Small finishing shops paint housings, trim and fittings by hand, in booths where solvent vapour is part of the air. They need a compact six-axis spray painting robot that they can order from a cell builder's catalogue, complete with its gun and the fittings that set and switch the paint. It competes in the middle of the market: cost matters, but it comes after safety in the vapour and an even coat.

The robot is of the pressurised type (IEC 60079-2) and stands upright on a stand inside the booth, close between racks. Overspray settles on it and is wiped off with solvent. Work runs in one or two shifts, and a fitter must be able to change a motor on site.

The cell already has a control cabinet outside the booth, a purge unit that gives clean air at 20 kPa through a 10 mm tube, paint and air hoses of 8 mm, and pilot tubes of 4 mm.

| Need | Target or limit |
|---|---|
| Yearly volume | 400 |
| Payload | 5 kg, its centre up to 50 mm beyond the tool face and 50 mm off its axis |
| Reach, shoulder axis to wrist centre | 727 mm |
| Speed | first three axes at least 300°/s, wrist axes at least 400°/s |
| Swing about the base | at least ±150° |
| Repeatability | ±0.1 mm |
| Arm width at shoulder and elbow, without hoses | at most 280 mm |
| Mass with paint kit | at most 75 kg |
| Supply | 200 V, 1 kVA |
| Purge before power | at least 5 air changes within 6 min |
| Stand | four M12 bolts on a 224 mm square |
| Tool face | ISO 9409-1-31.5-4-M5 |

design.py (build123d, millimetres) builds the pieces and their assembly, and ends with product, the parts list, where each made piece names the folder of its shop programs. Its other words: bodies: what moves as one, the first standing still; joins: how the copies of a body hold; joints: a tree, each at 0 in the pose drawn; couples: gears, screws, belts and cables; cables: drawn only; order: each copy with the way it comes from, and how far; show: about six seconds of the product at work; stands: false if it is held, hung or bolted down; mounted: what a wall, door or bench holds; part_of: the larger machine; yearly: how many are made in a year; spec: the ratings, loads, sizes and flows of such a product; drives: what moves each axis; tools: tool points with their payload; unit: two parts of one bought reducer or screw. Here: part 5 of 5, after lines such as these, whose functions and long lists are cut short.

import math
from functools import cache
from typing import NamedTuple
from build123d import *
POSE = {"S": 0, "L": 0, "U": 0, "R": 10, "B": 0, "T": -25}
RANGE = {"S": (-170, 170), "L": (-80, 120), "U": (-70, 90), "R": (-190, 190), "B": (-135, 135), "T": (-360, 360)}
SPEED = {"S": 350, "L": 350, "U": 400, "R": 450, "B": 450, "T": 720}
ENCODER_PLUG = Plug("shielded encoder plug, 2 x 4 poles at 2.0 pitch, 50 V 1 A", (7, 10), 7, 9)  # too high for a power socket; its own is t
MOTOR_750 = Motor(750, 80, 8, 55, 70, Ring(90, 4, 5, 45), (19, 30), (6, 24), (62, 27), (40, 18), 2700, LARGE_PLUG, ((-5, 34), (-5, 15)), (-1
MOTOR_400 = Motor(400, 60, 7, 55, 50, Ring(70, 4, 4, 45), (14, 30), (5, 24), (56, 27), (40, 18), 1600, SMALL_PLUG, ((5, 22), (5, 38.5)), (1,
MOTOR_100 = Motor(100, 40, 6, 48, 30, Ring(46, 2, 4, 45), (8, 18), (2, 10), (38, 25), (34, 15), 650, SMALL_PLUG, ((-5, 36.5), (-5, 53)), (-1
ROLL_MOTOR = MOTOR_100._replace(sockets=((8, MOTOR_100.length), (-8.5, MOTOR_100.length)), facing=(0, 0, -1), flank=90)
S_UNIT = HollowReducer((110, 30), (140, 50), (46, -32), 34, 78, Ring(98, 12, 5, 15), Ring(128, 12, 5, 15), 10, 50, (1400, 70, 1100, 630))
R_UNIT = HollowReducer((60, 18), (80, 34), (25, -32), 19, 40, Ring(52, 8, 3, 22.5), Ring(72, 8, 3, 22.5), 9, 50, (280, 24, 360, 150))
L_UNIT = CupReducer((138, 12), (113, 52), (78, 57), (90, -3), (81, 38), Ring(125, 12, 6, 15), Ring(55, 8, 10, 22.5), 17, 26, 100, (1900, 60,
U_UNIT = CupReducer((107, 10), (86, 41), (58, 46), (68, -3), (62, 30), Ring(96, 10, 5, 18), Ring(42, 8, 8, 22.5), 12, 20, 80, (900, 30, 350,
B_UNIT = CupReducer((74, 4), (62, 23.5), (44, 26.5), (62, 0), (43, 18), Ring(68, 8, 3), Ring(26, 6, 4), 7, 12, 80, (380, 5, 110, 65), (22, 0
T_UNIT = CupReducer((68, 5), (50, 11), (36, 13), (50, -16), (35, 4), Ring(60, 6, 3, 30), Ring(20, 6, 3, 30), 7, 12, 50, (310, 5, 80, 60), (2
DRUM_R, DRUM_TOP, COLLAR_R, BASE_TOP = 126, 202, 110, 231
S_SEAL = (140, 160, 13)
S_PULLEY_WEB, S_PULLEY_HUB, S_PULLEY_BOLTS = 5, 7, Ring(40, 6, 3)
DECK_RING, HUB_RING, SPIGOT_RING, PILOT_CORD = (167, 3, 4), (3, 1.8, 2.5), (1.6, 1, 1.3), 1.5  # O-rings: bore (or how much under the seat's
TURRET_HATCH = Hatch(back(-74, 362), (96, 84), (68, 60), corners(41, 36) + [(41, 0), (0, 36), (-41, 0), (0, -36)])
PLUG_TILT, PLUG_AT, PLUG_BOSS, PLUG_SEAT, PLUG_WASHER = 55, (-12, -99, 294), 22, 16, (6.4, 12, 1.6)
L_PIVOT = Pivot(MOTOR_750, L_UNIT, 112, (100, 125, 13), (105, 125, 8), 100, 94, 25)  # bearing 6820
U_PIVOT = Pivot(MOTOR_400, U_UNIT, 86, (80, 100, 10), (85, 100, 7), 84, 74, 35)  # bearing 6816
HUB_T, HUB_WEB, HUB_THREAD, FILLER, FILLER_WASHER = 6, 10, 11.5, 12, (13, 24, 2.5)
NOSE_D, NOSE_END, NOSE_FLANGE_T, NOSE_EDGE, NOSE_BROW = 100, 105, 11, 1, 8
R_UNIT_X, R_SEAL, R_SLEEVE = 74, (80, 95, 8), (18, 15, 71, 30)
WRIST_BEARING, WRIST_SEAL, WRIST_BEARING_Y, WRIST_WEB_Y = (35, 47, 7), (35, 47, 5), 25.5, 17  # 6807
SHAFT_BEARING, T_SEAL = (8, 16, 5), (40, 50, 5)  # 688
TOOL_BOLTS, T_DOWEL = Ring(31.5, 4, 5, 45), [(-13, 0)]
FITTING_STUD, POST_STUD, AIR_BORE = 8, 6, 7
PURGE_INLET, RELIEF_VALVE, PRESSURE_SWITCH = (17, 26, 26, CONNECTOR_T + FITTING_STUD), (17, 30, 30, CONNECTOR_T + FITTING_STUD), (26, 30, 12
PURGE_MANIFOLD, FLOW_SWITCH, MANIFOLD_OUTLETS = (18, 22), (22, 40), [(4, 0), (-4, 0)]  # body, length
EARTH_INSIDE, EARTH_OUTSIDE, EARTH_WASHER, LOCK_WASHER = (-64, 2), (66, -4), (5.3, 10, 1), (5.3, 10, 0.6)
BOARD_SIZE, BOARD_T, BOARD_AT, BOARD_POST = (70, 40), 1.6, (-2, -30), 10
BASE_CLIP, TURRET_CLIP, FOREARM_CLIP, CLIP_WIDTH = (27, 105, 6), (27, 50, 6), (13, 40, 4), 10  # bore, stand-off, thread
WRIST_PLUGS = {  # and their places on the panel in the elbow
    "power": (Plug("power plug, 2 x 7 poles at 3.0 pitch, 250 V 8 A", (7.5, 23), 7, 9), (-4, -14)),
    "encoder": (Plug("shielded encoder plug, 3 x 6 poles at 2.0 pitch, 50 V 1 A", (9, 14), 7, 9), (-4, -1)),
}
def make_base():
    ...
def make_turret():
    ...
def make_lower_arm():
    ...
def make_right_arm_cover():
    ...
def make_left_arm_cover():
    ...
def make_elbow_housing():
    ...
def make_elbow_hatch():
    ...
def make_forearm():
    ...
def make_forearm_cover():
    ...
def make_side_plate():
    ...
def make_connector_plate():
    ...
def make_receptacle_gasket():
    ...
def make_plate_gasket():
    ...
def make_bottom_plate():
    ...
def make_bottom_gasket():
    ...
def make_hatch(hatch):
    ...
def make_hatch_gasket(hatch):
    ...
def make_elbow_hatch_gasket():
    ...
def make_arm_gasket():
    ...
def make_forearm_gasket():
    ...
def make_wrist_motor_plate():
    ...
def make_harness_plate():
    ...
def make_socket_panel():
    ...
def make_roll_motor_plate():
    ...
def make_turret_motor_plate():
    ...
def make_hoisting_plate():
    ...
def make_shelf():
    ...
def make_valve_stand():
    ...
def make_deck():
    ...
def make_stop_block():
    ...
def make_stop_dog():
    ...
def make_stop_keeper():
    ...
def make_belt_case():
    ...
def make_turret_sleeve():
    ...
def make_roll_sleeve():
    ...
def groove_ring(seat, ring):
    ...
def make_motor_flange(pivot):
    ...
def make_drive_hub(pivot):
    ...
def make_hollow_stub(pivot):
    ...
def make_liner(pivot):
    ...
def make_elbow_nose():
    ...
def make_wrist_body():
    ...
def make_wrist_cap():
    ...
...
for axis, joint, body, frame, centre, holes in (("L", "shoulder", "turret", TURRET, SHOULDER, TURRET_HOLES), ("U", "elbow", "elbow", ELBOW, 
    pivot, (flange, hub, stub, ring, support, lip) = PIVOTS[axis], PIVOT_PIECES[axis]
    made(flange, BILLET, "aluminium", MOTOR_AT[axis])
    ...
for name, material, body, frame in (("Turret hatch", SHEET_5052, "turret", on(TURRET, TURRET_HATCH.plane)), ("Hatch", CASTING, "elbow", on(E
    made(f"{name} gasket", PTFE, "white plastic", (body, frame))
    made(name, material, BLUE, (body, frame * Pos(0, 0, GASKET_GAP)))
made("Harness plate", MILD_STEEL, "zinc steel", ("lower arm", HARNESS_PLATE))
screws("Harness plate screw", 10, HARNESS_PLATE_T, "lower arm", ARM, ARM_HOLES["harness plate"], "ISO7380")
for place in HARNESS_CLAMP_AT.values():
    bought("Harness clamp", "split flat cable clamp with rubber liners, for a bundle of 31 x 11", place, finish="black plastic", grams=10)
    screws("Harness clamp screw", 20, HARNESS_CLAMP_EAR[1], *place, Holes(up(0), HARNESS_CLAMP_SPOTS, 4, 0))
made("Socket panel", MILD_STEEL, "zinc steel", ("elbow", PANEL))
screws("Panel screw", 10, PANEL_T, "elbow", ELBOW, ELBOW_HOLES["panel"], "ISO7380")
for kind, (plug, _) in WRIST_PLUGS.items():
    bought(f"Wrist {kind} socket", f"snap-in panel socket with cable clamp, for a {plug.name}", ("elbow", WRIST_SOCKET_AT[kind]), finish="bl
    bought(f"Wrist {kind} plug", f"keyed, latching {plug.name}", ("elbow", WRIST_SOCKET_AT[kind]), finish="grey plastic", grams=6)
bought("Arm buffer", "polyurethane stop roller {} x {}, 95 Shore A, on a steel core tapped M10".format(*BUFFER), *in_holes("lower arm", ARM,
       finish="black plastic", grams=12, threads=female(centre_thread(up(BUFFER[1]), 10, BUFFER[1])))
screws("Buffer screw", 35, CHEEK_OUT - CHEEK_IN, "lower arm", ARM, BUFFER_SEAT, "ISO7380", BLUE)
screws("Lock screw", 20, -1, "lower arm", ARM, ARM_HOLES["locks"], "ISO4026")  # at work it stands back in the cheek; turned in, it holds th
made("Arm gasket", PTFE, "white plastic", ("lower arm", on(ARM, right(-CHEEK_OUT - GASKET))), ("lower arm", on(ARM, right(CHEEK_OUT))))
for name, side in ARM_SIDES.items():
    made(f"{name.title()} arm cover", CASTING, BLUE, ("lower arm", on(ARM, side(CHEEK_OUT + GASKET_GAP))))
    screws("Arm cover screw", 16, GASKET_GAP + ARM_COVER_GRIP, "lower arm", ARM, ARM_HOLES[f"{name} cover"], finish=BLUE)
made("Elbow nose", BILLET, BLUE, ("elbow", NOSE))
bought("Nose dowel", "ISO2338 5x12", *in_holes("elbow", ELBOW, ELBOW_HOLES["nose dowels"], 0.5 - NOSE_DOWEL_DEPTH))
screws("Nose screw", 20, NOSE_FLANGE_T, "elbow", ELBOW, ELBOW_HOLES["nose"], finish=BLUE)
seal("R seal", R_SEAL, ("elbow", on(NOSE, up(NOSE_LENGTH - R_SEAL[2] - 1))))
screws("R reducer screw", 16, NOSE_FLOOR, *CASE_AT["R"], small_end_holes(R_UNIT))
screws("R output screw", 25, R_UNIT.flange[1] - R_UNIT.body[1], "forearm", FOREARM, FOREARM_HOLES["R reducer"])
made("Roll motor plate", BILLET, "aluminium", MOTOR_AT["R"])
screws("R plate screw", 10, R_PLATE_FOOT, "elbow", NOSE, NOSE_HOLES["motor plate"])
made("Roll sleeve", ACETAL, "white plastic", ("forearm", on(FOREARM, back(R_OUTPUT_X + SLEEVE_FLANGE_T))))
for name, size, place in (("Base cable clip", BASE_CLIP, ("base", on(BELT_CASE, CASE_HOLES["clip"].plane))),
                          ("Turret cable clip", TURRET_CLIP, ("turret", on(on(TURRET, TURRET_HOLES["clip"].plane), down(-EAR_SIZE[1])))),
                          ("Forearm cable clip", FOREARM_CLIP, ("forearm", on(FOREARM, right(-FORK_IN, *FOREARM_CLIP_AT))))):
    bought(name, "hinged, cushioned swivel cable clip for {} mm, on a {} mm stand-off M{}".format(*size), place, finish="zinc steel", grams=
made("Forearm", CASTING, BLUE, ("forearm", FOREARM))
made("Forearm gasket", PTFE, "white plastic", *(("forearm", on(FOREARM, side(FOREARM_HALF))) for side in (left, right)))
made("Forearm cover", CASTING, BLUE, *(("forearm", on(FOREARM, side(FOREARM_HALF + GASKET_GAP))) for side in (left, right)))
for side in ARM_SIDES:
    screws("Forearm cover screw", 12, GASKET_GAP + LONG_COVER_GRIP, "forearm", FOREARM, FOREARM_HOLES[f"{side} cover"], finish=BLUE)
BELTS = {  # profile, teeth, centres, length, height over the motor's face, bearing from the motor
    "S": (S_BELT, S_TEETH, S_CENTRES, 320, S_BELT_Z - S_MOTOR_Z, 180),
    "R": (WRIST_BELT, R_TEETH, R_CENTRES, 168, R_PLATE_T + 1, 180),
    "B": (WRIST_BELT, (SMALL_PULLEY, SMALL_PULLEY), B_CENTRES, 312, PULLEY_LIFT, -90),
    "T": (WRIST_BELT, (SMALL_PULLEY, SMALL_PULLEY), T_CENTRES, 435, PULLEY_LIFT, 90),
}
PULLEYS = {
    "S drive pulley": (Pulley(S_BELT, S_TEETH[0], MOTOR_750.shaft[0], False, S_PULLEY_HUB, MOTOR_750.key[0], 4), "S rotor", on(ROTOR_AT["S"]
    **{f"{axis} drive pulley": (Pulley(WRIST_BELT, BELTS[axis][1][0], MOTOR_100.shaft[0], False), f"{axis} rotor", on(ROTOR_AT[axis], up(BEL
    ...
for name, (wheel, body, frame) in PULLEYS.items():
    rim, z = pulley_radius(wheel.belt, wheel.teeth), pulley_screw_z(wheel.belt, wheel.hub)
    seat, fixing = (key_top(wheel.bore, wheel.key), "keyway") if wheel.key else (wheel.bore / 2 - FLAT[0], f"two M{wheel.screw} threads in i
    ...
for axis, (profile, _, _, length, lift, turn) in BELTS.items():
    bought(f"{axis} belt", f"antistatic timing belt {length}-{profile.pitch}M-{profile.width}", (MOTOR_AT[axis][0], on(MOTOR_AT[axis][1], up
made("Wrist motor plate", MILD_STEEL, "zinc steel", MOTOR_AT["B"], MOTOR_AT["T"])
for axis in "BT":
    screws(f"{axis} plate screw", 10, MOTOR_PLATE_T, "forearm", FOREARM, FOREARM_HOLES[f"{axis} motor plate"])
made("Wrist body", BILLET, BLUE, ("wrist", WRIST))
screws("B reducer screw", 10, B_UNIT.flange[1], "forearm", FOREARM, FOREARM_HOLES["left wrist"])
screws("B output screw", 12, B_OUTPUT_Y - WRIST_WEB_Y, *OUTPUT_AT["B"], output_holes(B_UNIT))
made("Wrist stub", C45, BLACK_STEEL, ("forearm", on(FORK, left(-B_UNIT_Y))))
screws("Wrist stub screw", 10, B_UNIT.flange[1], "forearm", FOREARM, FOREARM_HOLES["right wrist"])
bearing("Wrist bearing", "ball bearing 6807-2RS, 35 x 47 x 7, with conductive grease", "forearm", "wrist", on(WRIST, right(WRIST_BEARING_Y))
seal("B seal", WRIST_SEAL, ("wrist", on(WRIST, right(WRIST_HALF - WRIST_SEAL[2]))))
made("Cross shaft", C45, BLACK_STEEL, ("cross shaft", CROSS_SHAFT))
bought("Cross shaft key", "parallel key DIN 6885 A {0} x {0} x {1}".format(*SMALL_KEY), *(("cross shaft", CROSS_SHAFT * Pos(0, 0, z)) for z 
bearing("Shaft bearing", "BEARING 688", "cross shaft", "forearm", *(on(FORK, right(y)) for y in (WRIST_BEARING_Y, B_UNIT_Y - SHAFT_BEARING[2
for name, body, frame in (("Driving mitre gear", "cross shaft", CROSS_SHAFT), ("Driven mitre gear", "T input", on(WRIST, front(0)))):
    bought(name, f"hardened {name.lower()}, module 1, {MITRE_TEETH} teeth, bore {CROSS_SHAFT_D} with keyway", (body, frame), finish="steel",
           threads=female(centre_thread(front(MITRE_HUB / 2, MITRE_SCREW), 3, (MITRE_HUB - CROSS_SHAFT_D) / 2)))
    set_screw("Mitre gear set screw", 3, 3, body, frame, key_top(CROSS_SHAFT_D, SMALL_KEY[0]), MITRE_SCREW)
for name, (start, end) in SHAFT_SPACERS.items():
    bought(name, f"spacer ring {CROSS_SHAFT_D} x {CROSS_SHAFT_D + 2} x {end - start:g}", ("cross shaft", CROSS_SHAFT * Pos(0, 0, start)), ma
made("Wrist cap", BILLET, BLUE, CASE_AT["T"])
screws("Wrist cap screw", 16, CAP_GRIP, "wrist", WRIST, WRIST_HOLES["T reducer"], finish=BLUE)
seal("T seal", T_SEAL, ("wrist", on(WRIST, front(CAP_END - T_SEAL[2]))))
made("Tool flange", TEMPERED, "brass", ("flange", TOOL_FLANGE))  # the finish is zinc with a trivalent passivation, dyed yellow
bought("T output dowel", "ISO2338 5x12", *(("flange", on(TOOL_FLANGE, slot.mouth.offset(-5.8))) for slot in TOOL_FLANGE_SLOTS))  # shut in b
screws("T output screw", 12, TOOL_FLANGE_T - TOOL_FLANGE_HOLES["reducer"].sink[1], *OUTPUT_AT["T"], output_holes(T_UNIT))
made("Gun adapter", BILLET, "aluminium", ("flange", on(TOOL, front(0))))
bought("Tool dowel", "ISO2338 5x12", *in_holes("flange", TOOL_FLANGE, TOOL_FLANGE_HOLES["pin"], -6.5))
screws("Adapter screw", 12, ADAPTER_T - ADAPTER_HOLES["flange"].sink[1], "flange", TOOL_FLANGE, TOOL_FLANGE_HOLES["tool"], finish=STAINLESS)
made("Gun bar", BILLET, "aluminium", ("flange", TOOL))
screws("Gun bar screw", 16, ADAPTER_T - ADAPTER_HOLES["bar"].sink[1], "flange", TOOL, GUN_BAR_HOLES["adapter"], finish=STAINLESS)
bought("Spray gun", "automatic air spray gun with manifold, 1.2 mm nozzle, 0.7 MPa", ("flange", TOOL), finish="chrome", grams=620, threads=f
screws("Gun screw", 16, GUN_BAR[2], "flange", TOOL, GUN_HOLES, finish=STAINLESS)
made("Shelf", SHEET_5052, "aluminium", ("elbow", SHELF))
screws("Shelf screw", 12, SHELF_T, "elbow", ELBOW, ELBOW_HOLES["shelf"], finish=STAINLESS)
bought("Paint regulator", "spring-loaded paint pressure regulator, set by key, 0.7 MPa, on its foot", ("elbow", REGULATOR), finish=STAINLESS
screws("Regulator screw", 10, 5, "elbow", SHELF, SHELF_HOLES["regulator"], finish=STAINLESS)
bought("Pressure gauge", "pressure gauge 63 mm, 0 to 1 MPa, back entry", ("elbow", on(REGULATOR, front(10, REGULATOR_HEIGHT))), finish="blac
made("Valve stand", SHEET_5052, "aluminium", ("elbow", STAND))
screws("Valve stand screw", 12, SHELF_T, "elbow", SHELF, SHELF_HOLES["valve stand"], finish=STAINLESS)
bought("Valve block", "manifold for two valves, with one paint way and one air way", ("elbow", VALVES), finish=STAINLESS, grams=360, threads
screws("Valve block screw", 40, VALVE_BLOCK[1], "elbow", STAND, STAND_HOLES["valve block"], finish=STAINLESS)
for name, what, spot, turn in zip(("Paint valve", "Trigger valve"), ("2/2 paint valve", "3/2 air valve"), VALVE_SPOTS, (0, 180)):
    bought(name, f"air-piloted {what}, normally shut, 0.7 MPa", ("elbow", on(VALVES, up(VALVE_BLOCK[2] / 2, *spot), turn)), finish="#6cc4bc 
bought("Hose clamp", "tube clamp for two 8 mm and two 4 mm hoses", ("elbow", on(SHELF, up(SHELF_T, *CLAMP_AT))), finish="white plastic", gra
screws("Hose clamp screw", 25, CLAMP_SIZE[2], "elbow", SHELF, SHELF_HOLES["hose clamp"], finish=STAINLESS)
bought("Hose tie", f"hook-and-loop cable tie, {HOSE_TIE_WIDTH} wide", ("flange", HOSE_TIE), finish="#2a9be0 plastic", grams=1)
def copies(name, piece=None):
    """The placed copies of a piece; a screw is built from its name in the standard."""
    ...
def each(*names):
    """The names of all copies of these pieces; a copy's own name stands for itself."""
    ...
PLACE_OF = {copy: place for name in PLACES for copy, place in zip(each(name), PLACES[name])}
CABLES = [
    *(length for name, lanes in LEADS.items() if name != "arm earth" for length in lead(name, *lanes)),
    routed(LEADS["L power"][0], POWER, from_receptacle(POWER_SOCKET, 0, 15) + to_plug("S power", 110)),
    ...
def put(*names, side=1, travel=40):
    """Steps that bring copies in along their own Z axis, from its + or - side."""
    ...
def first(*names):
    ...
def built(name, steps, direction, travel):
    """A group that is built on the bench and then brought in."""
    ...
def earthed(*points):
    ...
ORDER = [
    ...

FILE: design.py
    *put("Shelf"), *put("Shelf screw"), *put("Valve stand", "Paint regulator", "Hose clamp"), *put("Valve stand screw", "Regulator screw", "Hose clamp screw", travel=28),
    *built("valves", first("Valve block") + put("Paint valve", "Trigger valve"), way(ELBOW, 0, 1, 0), 40), *put("Valve block screw"), *put("Pressure gauge"),
    *earthed("shelf", "gun"), {"put": each("Hose tie"), "in_place": "wound"},
]


def hinge(name, on_body, moves, frame, axis=(0, 0, 1)):
    joint = {"name": name, "type": "hinge", "on": on_body, "moves": moves, "at": point(frame), "axis": way(frame, *axis)}
    return joint | ({"range": [end - POSE[name] for end in RANGE[name]]} if name in RANGE else {})


def joined(name, *seats, by="press"):
    return [[copy, seat, by] for copy, seat in zip(each(name), each(*seats) * len(each(name)))]


# N m at the joint, rated and peak: the lesser of what the reducer bears and the motor gives at 75% efficiency
TORQUE = {"S": (99, 281), "L": (178, 433), "U": (76, 178), "R": (17, 44), "B": (15, 30), "T": (7, 23)}

if __name__ == "__main__":
    assembly = Compound(children=[
        *copies("Base", make_base()),  # Base
        *copies("Plate gasket", make_plate_gasket()),  # Plate gasket
        *copies("Side plate", make_side_plate()),  # Side plate
        *copies("Connector plate", make_connector_plate()),  # Connector plate
        *copies("Plate screw"),  # Plate screw
        *copies("Bottom gasket", make_bottom_gasket()),  # Bottom gasket
        *copies("Bottom plate", make_bottom_plate()),  # Bottom plate
        *copies("Bottom plate screw"),  # Bottom plate screw
        *copies("Eye bolt", make_eye_bolt()),  # Eye bolt
        *copies("Hoisting plate", make_hoisting_plate()),  # Hoisting plate
        *copies("Hoisting plate screw"),  # Hoisting plate screw
        *copies("Receptacle gasket", make_receptacle_gasket()),  # Receptacle gasket
        *copies("Power receptacle", make_receptacle()),  # Power receptacle
        *copies("Encoder receptacle", make_receptacle()),  # Encoder receptacle
        *copies("Power harness plug", make_harness_plug()),  # Power harness plug
        *copies("Encoder harness plug", make_harness_plug()),  # Encoder harness plug
        *copies("Receptacle screw"),  # Receptacle screw
        *copies("Purge inlet", make_air_fitting(*PURGE_INLET)),  # Purge inlet
        *copies("Relief valve", make_air_fitting(*RELIEF_VALVE)),  # Relief valve
        *copies("Pressure switch", make_air_fitting(*PRESSURE_SWITCH)),  # Pressure switch
        *copies("Purge manifold", make_inline_fitting(*PURGE_MANIFOLD, MANIFOLD_OUTLETS, 4)),  # Purge manifold
        *copies("Flow switch", make_inline_fitting(*FLOW_SWITCH, [(0, 0)], AIR_BORE)),  # Flow switch
        *copies("Earth washer", make_washer(LOCK_WASHER)),  # Earth washer
        *copies("Earth terminal", make_earth_terminal()),  # Earth terminal
        *copies("Earth screw"),  # Earth screw
        *copies("Bonding washer", make_washer(EARTH_WASHER)),  # Bonding washer
        *copies("Bonding screw"),  # Bonding screw
        *copies("Board post", make_post(3, BOARD_POST)),  # Board post
        *copies("Battery board", make_battery_board()),  # Battery board
        *copies("Board screw"),  # Board screw
        *copies("S motor stator", make_stator(MOTOR_750)),  # S motor stator
        *copies("S motor rotor", make_rotor(MOTOR_750)),  # S motor rotor
        *copies("S motor brake", make_brake(MOTOR_750)),  # S motor brake
        *copies("S motor encoder", make_encoder(MOTOR_750)),  # S motor encoder
        *copies("S motor oil seal", make_lip_seal(MOTOR_750.seal)),  # S motor oil seal
        *copies("S lead plug", make_motor_plug(MOTOR_750.plug)),  # S lead plug
        *copies("S encoder plug", make_motor_plug(ENCODER_PLUG)),  # S encoder plug
        *copies("S motor screw"),  # S motor screw
        *copies("L motor stator", make_stator(MOTOR_750)),  # L motor stator
        *copies("L motor rotor", make_rotor(MOTOR_750)),  # L motor rotor
        *copies("L motor brake", make_brake(MOTOR_750)),  # L motor brake
        *copies("L motor encoder", make_encoder(MOTOR_750)),  # L motor encoder
        *copies("L motor oil seal", make_lip_seal(MOTOR_750.seal)),  # L motor oil seal
        *copies("L lead plug", make_motor_plug(MOTOR_750.plug)),  # L lead plug
        *copies("L encoder plug", make_motor_plug(ENCODER_PLUG)),  # L encoder plug
        *copies("L wave generator screw"),  # L wave generator screw
        *copies("L motor screw"),  # L motor screw
        *copies("U motor stator", make_stator(MOTOR_400)),  # U motor stator
        *copies("U motor rotor", make_rotor(MOTOR_400)),  # U motor rotor
        *copies("U motor brake", make_brake(MOTOR_400)),  # U motor brake
        *copies("U motor encoder", make_encoder(MOTOR_400)),  # U motor encoder
        *copies("U motor oil seal", make_lip_seal(MOTOR_400.seal)),  # U motor oil seal
        *copies("U lead plug", make_motor_plug(MOTOR_400.plug)),  # U lead plug
        *copies("U encoder plug", make_motor_plug(ENCODER_PLUG)),  # U encoder plug
        *copies("U wave generator screw"),  # U wave generator screw
        *copies("U motor screw"),  # U motor screw
        *copies("R motor stator", make_stator(ROLL_MOTOR)),  # R motor stator
        *copies("R motor rotor", make_rotor(MOTOR_100)),  # R motor rotor
        *copies("R motor brake", make_brake(MOTOR_100)),  # R motor brake
        *copies("R motor encoder", make_encoder(MOTOR_100)),  # R motor encoder
        *copies("R lead plug", make_motor_plug(MOTOR_100.plug)),  # R lead plug
        *copies("R encoder plug", make_motor_plug(ENCODER_PLUG)),  # R encoder plug
        *copies("R motor screw"),  # R motor screw
        *copies("B motor stator", make_stator(MOTOR_100)),  # B motor stator
        *copies("B motor rotor", make_rotor(MOTOR_100)),  # B motor rotor
        *copies("B motor brake", make_brake(MOTOR_100)),  # B motor brake
        *copies("B motor encoder", make_encoder(MOTOR_100)),  # B motor encoder
        *copies("B lead plug", make_motor_plug(MOTOR_100.plug)),  # B lead plug
        *copies("B encoder plug", make_motor_plug(ENCODER_PLUG)),  # B encoder plug
        *copies("B motor screw"),  # B motor screw
        *copies("T motor stator", make_stator(MOTOR_100)),  # T motor stator
        *copies("T motor rotor", make_rotor(MOTOR_100)),  # T motor rotor
        *copies("T motor brake", make_brake(MOTOR_100)),  # T motor brake
        *copies("T motor encoder", make_encoder(MOTOR_100)),  # T motor encoder
        *copies("T lead plug", make_motor_plug(MOTOR_100.plug)),  # T lead plug
        *copies("T encoder plug", make_motor_plug(ENCODER_PLUG)),  # T encoder plug
        *copies("T motor screw"),  # T motor screw
        *copies("S circular spline", make_hollow_circular_spline(S_UNIT)),  # S circular spline
        *copies("S output bearing", make_output_bearing(S_UNIT)),  # S output bearing
        *copies("S flexspline", make_hollow_flexspline(S_UNIT)),  # S flexspline
        *copies("S wave generator", make_hollow_wave_generator(S_UNIT, S_PULLEY_BOLTS)),  # S wave generator
        *copies("L circular spline", make_cup_circular_spline(L_UNIT)),  # L circular spline
        *copies("L output bearing", make_output_bearing(L_UNIT)),  # L output bearing
        *copies("L flexspline", make_cup_flexspline(L_UNIT)),  # L flexspline
        *copies("L wave generator", make_cup_wave_generator(L_UNIT, MOTOR_750)),  # L wave generator
        *copies("U circular spline", make_cup_circular_spline(U_UNIT)),  # U circular spline
        *copies("U output bearing", make_output_bearing(U_UNIT)),  # U output bearing
        *copies("U flexspline", make_cup_flexspline(U_UNIT)),  # U flexspline
        *copies("U wave generator", make_cup_wave_generator(U_UNIT, MOTOR_400)),  # U wave generator
        *copies("R circular spline", make_hollow_circular_spline(R_UNIT)),  # R circular spline
        *copies("R output bearing", make_output_bearing(R_UNIT)),  # R output bearing
        *copies("R flexspline", make_hollow_flexspline(R_UNIT)),  # R flexspline
        *copies("R wave generator", make_hollow_wave_generator(R_UNIT)),  # R wave generator
        *copies("B circular spline", make_cup_circular_spline(B_UNIT)),  # B circular spline
        *copies("B output bearing", make_output_bearing(B_UNIT)),  # B output bearing
        *copies("B flexspline", make_cup_flexspline(B_UNIT)),  # B flexspline
        *copies("B wave generator", make_cup_wave_generator(B_UNIT)),  # B wave generator
        *copies("T circular spline", make_cup_circular_spline(T_UNIT)),  # T circular spline
        *copies("T output bearing", make_output_bearing(T_UNIT)),  # T output bearing
        *copies("T flexspline", make_cup_flexspline(T_UNIT, T_DOWEL)),  # T flexspline
        *copies("T wave generator", make_cup_wave_generator(T_UNIT)),  # T wave generator
        *copies("Deck", make_deck()),  # Deck
        *copies("Deck O-ring", make_o_ring(DECK_RING)),  # Deck O-ring
        *copies("Deck screw"),  # Deck screw
        *copies("S seal", make_lip_seal(S_SEAL)),  # S seal
        *copies("Stop block", make_stop_block()),  # Stop block
        *copies("Stop screw"),  # Stop screw
        *copies("Stop dog", make_stop_dog()),  # Stop dog
        *copies("Stop pad", make_stop_pad()),  # Stop pad
        *copies("Stop keeper", make_stop_keeper()),  # Stop keeper
        *copies("Keeper screw"),  # Keeper screw
        *copies("S reducer screw"),  # S reducer screw
        *copies("S output screw"),  # S output screw
        *copies("S driven pulley", make_turret_pulley()),  # S driven pulley
        *copies("S pulley screw"),  # S pulley screw
        *copies("S drive pulley", make_pulley(PULLEYS["S drive pulley"][0])),  # S drive pulley
        *copies("S drive pulley set screw"),  # S drive pulley set screw
        *copies("S belt", make_belt(*BELTS["S"][:3])),  # S belt
        *copies("Belt case", make_belt_case()),  # Belt case
        *copies("Belt case dowel", make_dowel()),  # Belt case dowel
        *copies("Belt case screw"),  # Belt case screw
        *copies("Turret motor plate", make_turret_motor_plate()),  # Turret motor plate
        *copies("S plate screw"),  # S plate screw
        *copies("Turret sleeve", make_turret_sleeve()),  # Turret sleeve
        *copies("Sleeve screw"),  # Sleeve screw
        *copies("Base cable clip", make_cable_clip(*BASE_CLIP)),  # Base cable clip
        *copies("Turret", make_turret()),  # Turret
        *copies("Plug washer", make_washer(PLUG_WASHER)),  # Plug washer
        *copies("Test port plug"),  # Test port plug
        *copies("Drain plug"),  # Drain plug
        *copies("Base plug"),  # Base plug
        *copies("Wrist grease plug"),  # Wrist grease plug
        *copies("Lower arm", make_lower_arm()),  # Lower arm
        *copies("Elbow housing", make_elbow_housing()),  # Elbow housing
        *copies("Shoulder motor flange", make_motor_flange(L_PIVOT)),  # Shoulder motor flange
        *copies("L flange screw"),  # L flange screw
        *copies("L spigot O-ring", make_o_ring(groove_ring(L_UNIT.spigot[0], SPIGOT_RING))),  # L spigot O-ring
        *copies("L motor O-ring", make_o_ring((MOTOR_750.pilot, PILOT_CORD))),  # L motor O-ring
        *copies("L output O-ring", make_o_ring((L_UNIT.pilot, PILOT_CORD))),  # L output O-ring
        *copies("Shoulder hub", make_drive_hub(L_PIVOT)),  # Shoulder hub
        *copies("L hub dowel", make_dowel()),  # L hub dowel
        *copies("L filler washer", make_washer(FILLER_WASHER)),  # L filler washer
        *copies("L filler plug"),  # L filler plug
        *copies("Shoulder stub", make_hollow_stub(L_PIVOT)),  # Shoulder stub
        *copies("Shoulder O-ring", make_o_ring(groove_ring(L_PIVOT.plug, HUB_RING))),  # Shoulder O-ring
        *copies("Shoulder bearing inner ring", make_inner_ring(L_PIVOT.bearing)),  # Shoulder bearing inner ring
        *copies("Shoulder bearing outer ring", make_outer_ring(L_PIVOT.bearing)),  # Shoulder bearing outer ring
        *copies("Shoulder seal", make_lip_seal(L_PIVOT.seal)),  # Shoulder seal
        *copies("Elbow motor flange", make_motor_flange(U_PIVOT)),  # Elbow motor flange
        *copies("U flange screw"),  # U flange screw
        *copies("U spigot O-ring", make_o_ring(groove_ring(U_UNIT.spigot[0], SPIGOT_RING))),  # U spigot O-ring
        *copies("U motor O-ring", make_o_ring((MOTOR_400.pilot, PILOT_CORD))),  # U motor O-ring
        *copies("U output O-ring", make_o_ring((U_UNIT.pilot, PILOT_CORD))),  # U output O-ring
        *copies("Drive hub", make_drive_hub(U_PIVOT)),  # Drive hub
        *copies("U hub dowel", make_dowel()),  # U hub dowel
        *copies("U filler washer", make_washer(FILLER_WASHER)),  # U filler washer
        *copies("U filler plug"),  # U filler plug
        *copies("Hollow stub", make_hollow_stub(U_PIVOT)),  # Hollow stub
        *copies("Hub O-ring", make_o_ring(groove_ring(U_PIVOT.plug, HUB_RING))),  # Hub O-ring
        *copies("Stub bearing inner ring", make_inner_ring(U_PIVOT.bearing)),  # Stub bearing inner ring
        *copies("Stub bearing outer ring", make_outer_ring(U_PIVOT.bearing)),  # Stub bearing outer ring
        *copies("Stub seal", make_lip_seal(U_PIVOT.seal)),  # Stub seal
        *copies("L reducer screw"),  # L reducer screw
        *copies("L output screw"),  # L output screw
        *copies("L hub screw"),  # L hub screw
        *copies("L stub screw"),  # L stub screw
        *copies("L stub O-ring", make_o_ring(groove_ring(L_PIVOT.seal[0], HUB_RING))),  # L stub O-ring
        *copies("U stub O-ring", make_o_ring(groove_ring(U_PIVOT.seal[0], HUB_RING))),  # U stub O-ring
        *copies("Shoulder liner", make_liner(L_PIVOT)),  # Shoulder liner
        *copies("Elbow liner", make_liner(U_PIVOT)),  # Elbow liner
        *copies("L clamp post", make_post(4, L_PIVOT.post)),  # L clamp post
        *copies("U clamp post", make_post(4, U_PIVOT.post)),  # U clamp post
        *copies("Harness plate", make_harness_plate()),  # Harness plate
        *copies("Harness plate screw"),  # Harness plate screw
        *copies("Harness clamp", make_harness_clamp()),  # Harness clamp
        *copies("Harness clamp screw"),  # Harness clamp screw
        *copies("Turret cable clip", make_cable_clip(*TURRET_CLIP)),  # Turret cable clip
        *copies("Socket panel", make_socket_panel()),  # Socket panel
        *copies("Panel screw"),  # Panel screw
        *copies("Wrist power socket", make_panel_socket(WRIST_PLUGS["power"][0])),  # Wrist power socket
        *copies("Wrist encoder socket", make_panel_socket(WRIST_PLUGS["encoder"][0])),  # Wrist encoder socket
        *copies("Wrist power plug", make_motor_plug(WRIST_PLUGS["power"][0])),  # Wrist power plug
        *copies("Wrist encoder plug", make_motor_plug(WRIST_PLUGS["encoder"][0])),  # Wrist encoder plug
        *copies("Hatch screw"),  # Hatch screw
        *copies("U reducer screw"),  # U reducer screw
        *copies("U output screw"),  # U output screw
        *copies("U hub screw"),  # U hub screw
        *copies("U stub screw"),  # U stub screw
        *copies("Turret hatch gasket", make_hatch_gasket(TURRET_HATCH)),  # Turret hatch gasket
        *copies("Turret hatch", make_hatch(TURRET_HATCH)),  # Turret hatch
        *copies("Hatch gasket", make_elbow_hatch_gasket()),  # Hatch gasket
        *copies("Hatch", make_elbow_hatch()),  # Hatch
        *copies("Arm buffer", make_buffer()),  # Arm buffer
        *copies("Buffer screw"),  # Buffer screw
        *copies("Lock screw"),  # Lock screw
        *copies("Arm gasket", make_arm_gasket()),  # Arm gasket
        *copies("Left arm cover", make_left_arm_cover()),  # Left arm cover
        *copies("Arm cover screw"),  # Arm cover screw
        *copies("Right arm cover", make_right_arm_cover()),  # Right arm cover
        *copies("Elbow nose", make_elbow_nose()),  # Elbow nose
        *copies("Nose dowel", make_dowel()),  # Nose dowel
        *copies("Nose screw"),  # Nose screw
        *copies("R seal", make_lip_seal(R_SEAL)),  # R seal
        *copies("R reducer screw"),  # R reducer screw
        *copies("R output screw"),  # R output screw
        *copies("Roll motor plate", make_roll_motor_plate()),  # Roll motor plate
        *copies("R plate screw"),  # R plate screw
        *copies("Roll sleeve", make_roll_sleeve()),  # Roll sleeve
        *copies("Forearm cable clip", make_cable_clip(*FOREARM_CLIP)),  # Forearm cable clip
        *copies("Forearm", make_forearm()),  # Forearm
        *copies("Forearm gasket", make_forearm_gasket()),  # Forearm gasket
        *copies("Forearm cover", make_forearm_cover()),  # Forearm cover
        *copies("Forearm cover screw"),  # Forearm cover screw
        *copies("R drive pulley", make_pulley(PULLEYS["R drive pulley"][0])),  # R drive pulley
        *copies("R drive pulley set screw"),  # R drive pulley set screw
        *copies("B drive pulley", make_pulley(PULLEYS["B drive pulley"][0])),  # B drive pulley
        *copies("B drive pulley set screw"),  # B drive pulley set screw
        *copies("T drive pulley", make_pulley(PULLEYS["T drive pulley"][0])),  # T drive pulley
        *copies("T drive pulley set screw"),  # T drive pulley set screw
        *copies("R driven pulley", make_pulley(PULLEYS["R driven pulley"][0])),  # R driven pulley
        *copies("R driven pulley set screw"),  # R driven pulley set screw
        *copies("B driven pulley", make_pulley(PULLEYS["B driven pulley"][0])),  # B driven pulley
        *copies("B driven pulley set screw"),  # B driven pulley set screw
        *copies("T driven pulley", make_pulley(PULLEYS["T driven pulley"][0])),  # T driven pulley
        *copies("T driven pulley set screw"),  # T driven pulley set screw
        *copies("R belt", make_belt(*BELTS["R"][:3])),  # R belt
        *copies("B belt", make_belt(*BELTS["B"][:3])),  # B belt
        *copies("T belt", make_belt(*BELTS["T"][:3])),  # T belt
        *copies("Wrist motor plate", make_wrist_motor_plate()),  # Wrist motor plate
        *copies("B plate screw"),  # B plate screw
        *copies("T plate screw"),  # T plate screw
        *copies("Wrist body", make_wrist_body()),  # Wrist body
        *copies("B reducer screw"),  # B reducer screw
        *copies("B output screw"),  # B output screw
        *copies("Wrist stub", make_wrist_stub()),  # Wrist stub
        *copies("Wrist stub screw"),  # Wrist stub screw
        *copies("Wrist bearing inner ring", make_inner_ring(WRIST_BEARING)),  # Wrist bearing inner ring
        *copies("Wrist bearing outer ring", make_outer_ring(WRIST_BEARING)),  # Wrist bearing outer ring
        *copies("B seal", make_lip_seal(WRIST_SEAL)),  # B seal
        *copies("Cross shaft", make_cross_shaft()),  # Cross shaft
        *copies("Cross shaft key", make_shaft_key()),  # Cross shaft key
        *copies("Shaft bearing inner ring", make_inner_ring(SHAFT_BEARING)),  # Shaft bearing inner ring
        *copies("Shaft bearing outer ring", make_outer_ring(SHAFT_BEARING)),  # Shaft bearing outer ring
        *copies("Driving mitre gear", make_mitre_gear()),  # Driving mitre gear
        *copies("Mitre gear set screw"),  # Mitre gear set screw
        *copies("Driven mitre gear", make_mitre_gear()),  # Driven mitre gear
        *copies("Gear spacer", make_spacer(*SHAFT_SPACERS["Gear spacer"])),  # Gear spacer
        *copies("Pulley spacer", make_spacer(*SHAFT_SPACERS["Pulley spacer"])),  # Pulley spacer
        *copies("Wrist cap", make_wrist_cap()),  # Wrist cap
        *copies("Wrist cap screw"),  # Wrist cap screw
        *copies("T seal", make_lip_seal(T_SEAL)),  # T seal
        *copies("Tool flange", make_tool_flange()),  # Tool flange
        *copies("T output dowel", make_dowel()),  # T output dowel
        *copies("T output screw"),  # T output screw
        *copies("Gun adapter", make_gun_adapter()),  # Gun adapter
        *copies("Tool dowel", make_dowel()),  # Tool dowel
        *copies("Adapter screw"),  # Adapter screw
        *copies("Gun bar", make_gun_bar()),  # Gun bar
        *copies("Gun bar screw"),  # Gun bar screw
        *copies("Spray gun", make_gun()),  # Spray gun
        *copies("Gun screw"),  # Gun screw
        *copies("Shelf", make_shelf()),  # Shelf
        *copies("Shelf screw"),  # Shelf screw
        *copies("Paint regulator", make_regulator()),  # Paint regulator
        *copies("Regulator screw"),  # Regulator screw
        *copies("Pressure gauge", make_gauge()),  # Pressure gauge
        *copies("Valve stand", make_valve_stand()),  # Valve stand
        *copies("Valve stand screw"),  # Valve stand screw
        *copies("Valve block", make_valve_block()),  # Valve block
        *copies("Valve block screw"),  # Valve block screw
        *copies("Paint valve", make_pilot_valve()),  # Paint valve
        *copies("Trigger valve", make_pilot_valve()),  # Trigger valve
        *copies("Hose clamp", make_hose_clamp()),  # Hose clamp
        *copies("Hose clamp screw"),  # Hose clamp screw
        *copies("Hose tie", make_hose_tie()),  # Hose tie
    ])

product = {
    "name": "Six-axis spray painting robot",
    "yearly": 400,

    "pieces": PIECES,
    "bodies": {body: [copy for copy, (its_body, _) in PLACE_OF.items() if its_body == body] for body, _ in PLACE_OF.values()},
    "joins": [
        *joined("S seal", "Deck"), *joined("Shoulder seal", "Turret"), *joined("Stub seal", "Elbow housing"),
        *joined("R seal", "Elbow nose"), *joined("B seal", "Wrist body"), *joined("T seal", "Wrist cap"),
        # Each bearing lies against a shoulder, in a retaining compound that a puller can part. All three stubs slide in theirs, and are jacked out by two screws.
        *joined("Shoulder bearing outer ring", "Turret", by="glue"), *joined("Stub bearing outer ring", "Elbow housing", by="glue"),
        *joined("Wrist bearing outer ring", "Wrist body", by="glue"),
        *joined("Shaft bearing outer ring", "Wrist stub", by="glue"), *joined("Shaft bearing inner ring", "Cross shaft", by="glue"),
        *joined("Cross shaft key", "Cross shaft"), *joined("L hub dowel", "Lower arm"), *joined("U hub dowel", "Lower arm"),
        *joined("Stop pad", "Turret", by="glue"),  # by its end
        *joined("Belt case dowel", "Deck"), *joined("Nose dowel", "Elbow housing"), *joined("Tool dowel", "Gun adapter"),
        *(join for axis in MOTORS for kind in ("lead", "encoder") for join in joined(f"{axis} {kind} plug", f"{axis} motor stator", by="snap")),
        *(join for kind in WRIST_PLUGS for join in joined(f"Wrist {kind} plug", f"Wrist {kind} socket", by="snap") + joined(f"Wrist {kind} socket", "Socket panel", by="snap")),
    ],
    # Each axis is zeroed by lining up the two flutes on its links. That is good to well within one turn of the motor, and the encoder's own zero gives the rest.
    # The buffers of L and U bear the drives' peak torque, 4.8 kN at L. They also catch an arm whose brake has failed, which sinks at 40 degrees a second
    # against its short-circuited motor and arrives with 2 J. From full speed, the safety board's position limits brake these axes first.
    "joints": [
        hinge("S", "base", "turret", TURRET * Pos(0, 0, BASE_TOP)),
        hinge("L", "turret", "lower arm", ARM, (0, 1, 0)),
        hinge("U", "lower arm", "elbow", ELBOW, (0, -1, 0)),
        hinge("R", "elbow", "forearm", FOREARM * Pos(NOSE_END, 0, 0), (1, 0, 0)),
        hinge("B", "forearm", "wrist", WRIST, (0, -1, 0)),
        hinge("T", "wrist", "flange", TOOL, (1, 0, 0)),
        *(hinge(f"{axis} rotor", body, f"{axis} rotor", frame) for axis, (body, frame) in MOTOR_AT.items()),
        *(hinge(f"{axis} input", CASE_AT[axis][0], f"{axis} input", WAVE_AT[axis]) for axis in "SRBT"),
        hinge("cross shaft", "wrist", "cross shaft", CROSS_SHAFT),  # it runs in the forearm's stub, on the B axis; its turn is counted against the wrist, where its gears mesh
    ],
    "couples": [
        *({"follows": WAVE_BODY[axis], "drive": axis, "ratio": -unit.ratio, "between": [f"{axis} wave generator-1", f"{axis} flexspline-1"], "unit": True} for axis, unit in UNITS.items()),
        {"follows": "cross shaft", "drive": "T input", "ratio": -1, "between": ["Driving mitre gear-1", "Driven mitre gear-1"]},
        *({"follows": f"{axis} rotor", "drive": drive, "between": [f"{axis} drive pulley-1", f"{axis} driven pulley-1"], "belt": f"{axis} belt-1"} for axis, drive in (("S", "S input"), ("R", "R input"), ("B", "B input"), ("T", "cross shaft"))),
    ],
    "drives": [
        {"joint": axis, "by": [f"{axis} motor stator-1", f"{axis} motor rotor-1"], "rated": rated, "peak": peak, "speed": SPEED[axis], "brake": True} | ({"with": "B"} if axis == "T" else {})
        for axis, (rated, peak) in TORQUE.items()
    ],
    "tools": [{"on": "Tool flange-1", "at": point(TOOL), "payload_kg": 5}],
    # Rails, all from the control cabinet outside the booth, which holds their breakers and fuses, through the two receptacles:
    #   200 V three-phase from six servo amplifiers, rated / limited to: S and L 4.4 / 11 A on 1.0 mm2, U 2.5 / 6 A on 0.75 mm2, R, B and T 0.9 / 2.3 A on 0.3 mm2;
    #   24 V, 2 A from the safety board's six brake outputs; 5 V, 1 A from the amplifiers' encoder inputs; 3.2 V, 0.1 mA from the battery board when the cabinet is off.
    # Each motor's power lead (U, V, W, earth, brake pair) runs from the harness plug in the power receptacle to its motor's: with the earth chain, 37 poles of 43.
    # Its encoder lead has four pairs: 5 V, data and thermal protector from the encoder receptacle, and battery, which branches off there to the battery board.
    # With six screens and the pairs of pressure switch and flow switch, that is 46 poles of 61; all of them pass intrinsically safe barriers in the cabinet.
    # The leads of B and T pass the two wrist plugs in the elbow: power with the forearm's earth, 13 poles of 14, and encoders with their screens, 18 of 18.
    # The purge unit frees the 200 V and 24 V only after both switches have stayed closed for five minutes, and then throttles the air to 10 L/min.
    # The pressure switch, each thermal protector and the cabinet's stop button open the drives' contactors and set the brakes; a loss of pressure asks a new purge.
    # The earth chain reaches every casting round the 200 V wiring. The wrist sheds its charge through its bearing; shelf, stand and gun bracket are bare metal,
    # and a wire joins gun and shelf. The booth's bonding strap goes under the bonding screw.
    "cables": CABLES,
    "order": ORDER,
    "show": [
        {"move": {"S": -35, "L": 20, "U": 5, "R": -POSE["R"], "B": 15, "T": -POSE["T"]}, "seconds": 1},
        {"move": {"S": 35}, "seconds": 1.2, "steady": True},
        {"move": {"L": 38, "U": -5, "B": 43}, "seconds": 0.5},
        {"move": {"S": -35}, "seconds": 1.2, "steady": True},
        {"move": {"S": -20, "L": 30, "U": 30, "R": -100, "B": 70, "T": 125}, "seconds": 0.9},
        {"move": {"S": 20, "B": -70}, "seconds": 1.2},
        {"move": dict.fromkeys(POSE, 0), "seconds": 1},
    ],
    "stands": False,
    "mounted": ["Base-1"],
    "part_of": "painting cell with a rotary workpiece feeder",
    "spec": {
        "grams": 57000 + 7400,
        "volts": 200,
        "watts": 1000,  # the rating is 1 kVA
        "flows": [{"of": "air", "bar": 0.2, "bore": 3.5,
                   "in": point(PLACES["Purge inlet"][0][1], z=PURGE_INLET[1] - 3), "out": point(PLACES["Relief valve"][0][1], z=RELIEF_VALVE[1] - 3)}],
    },
}
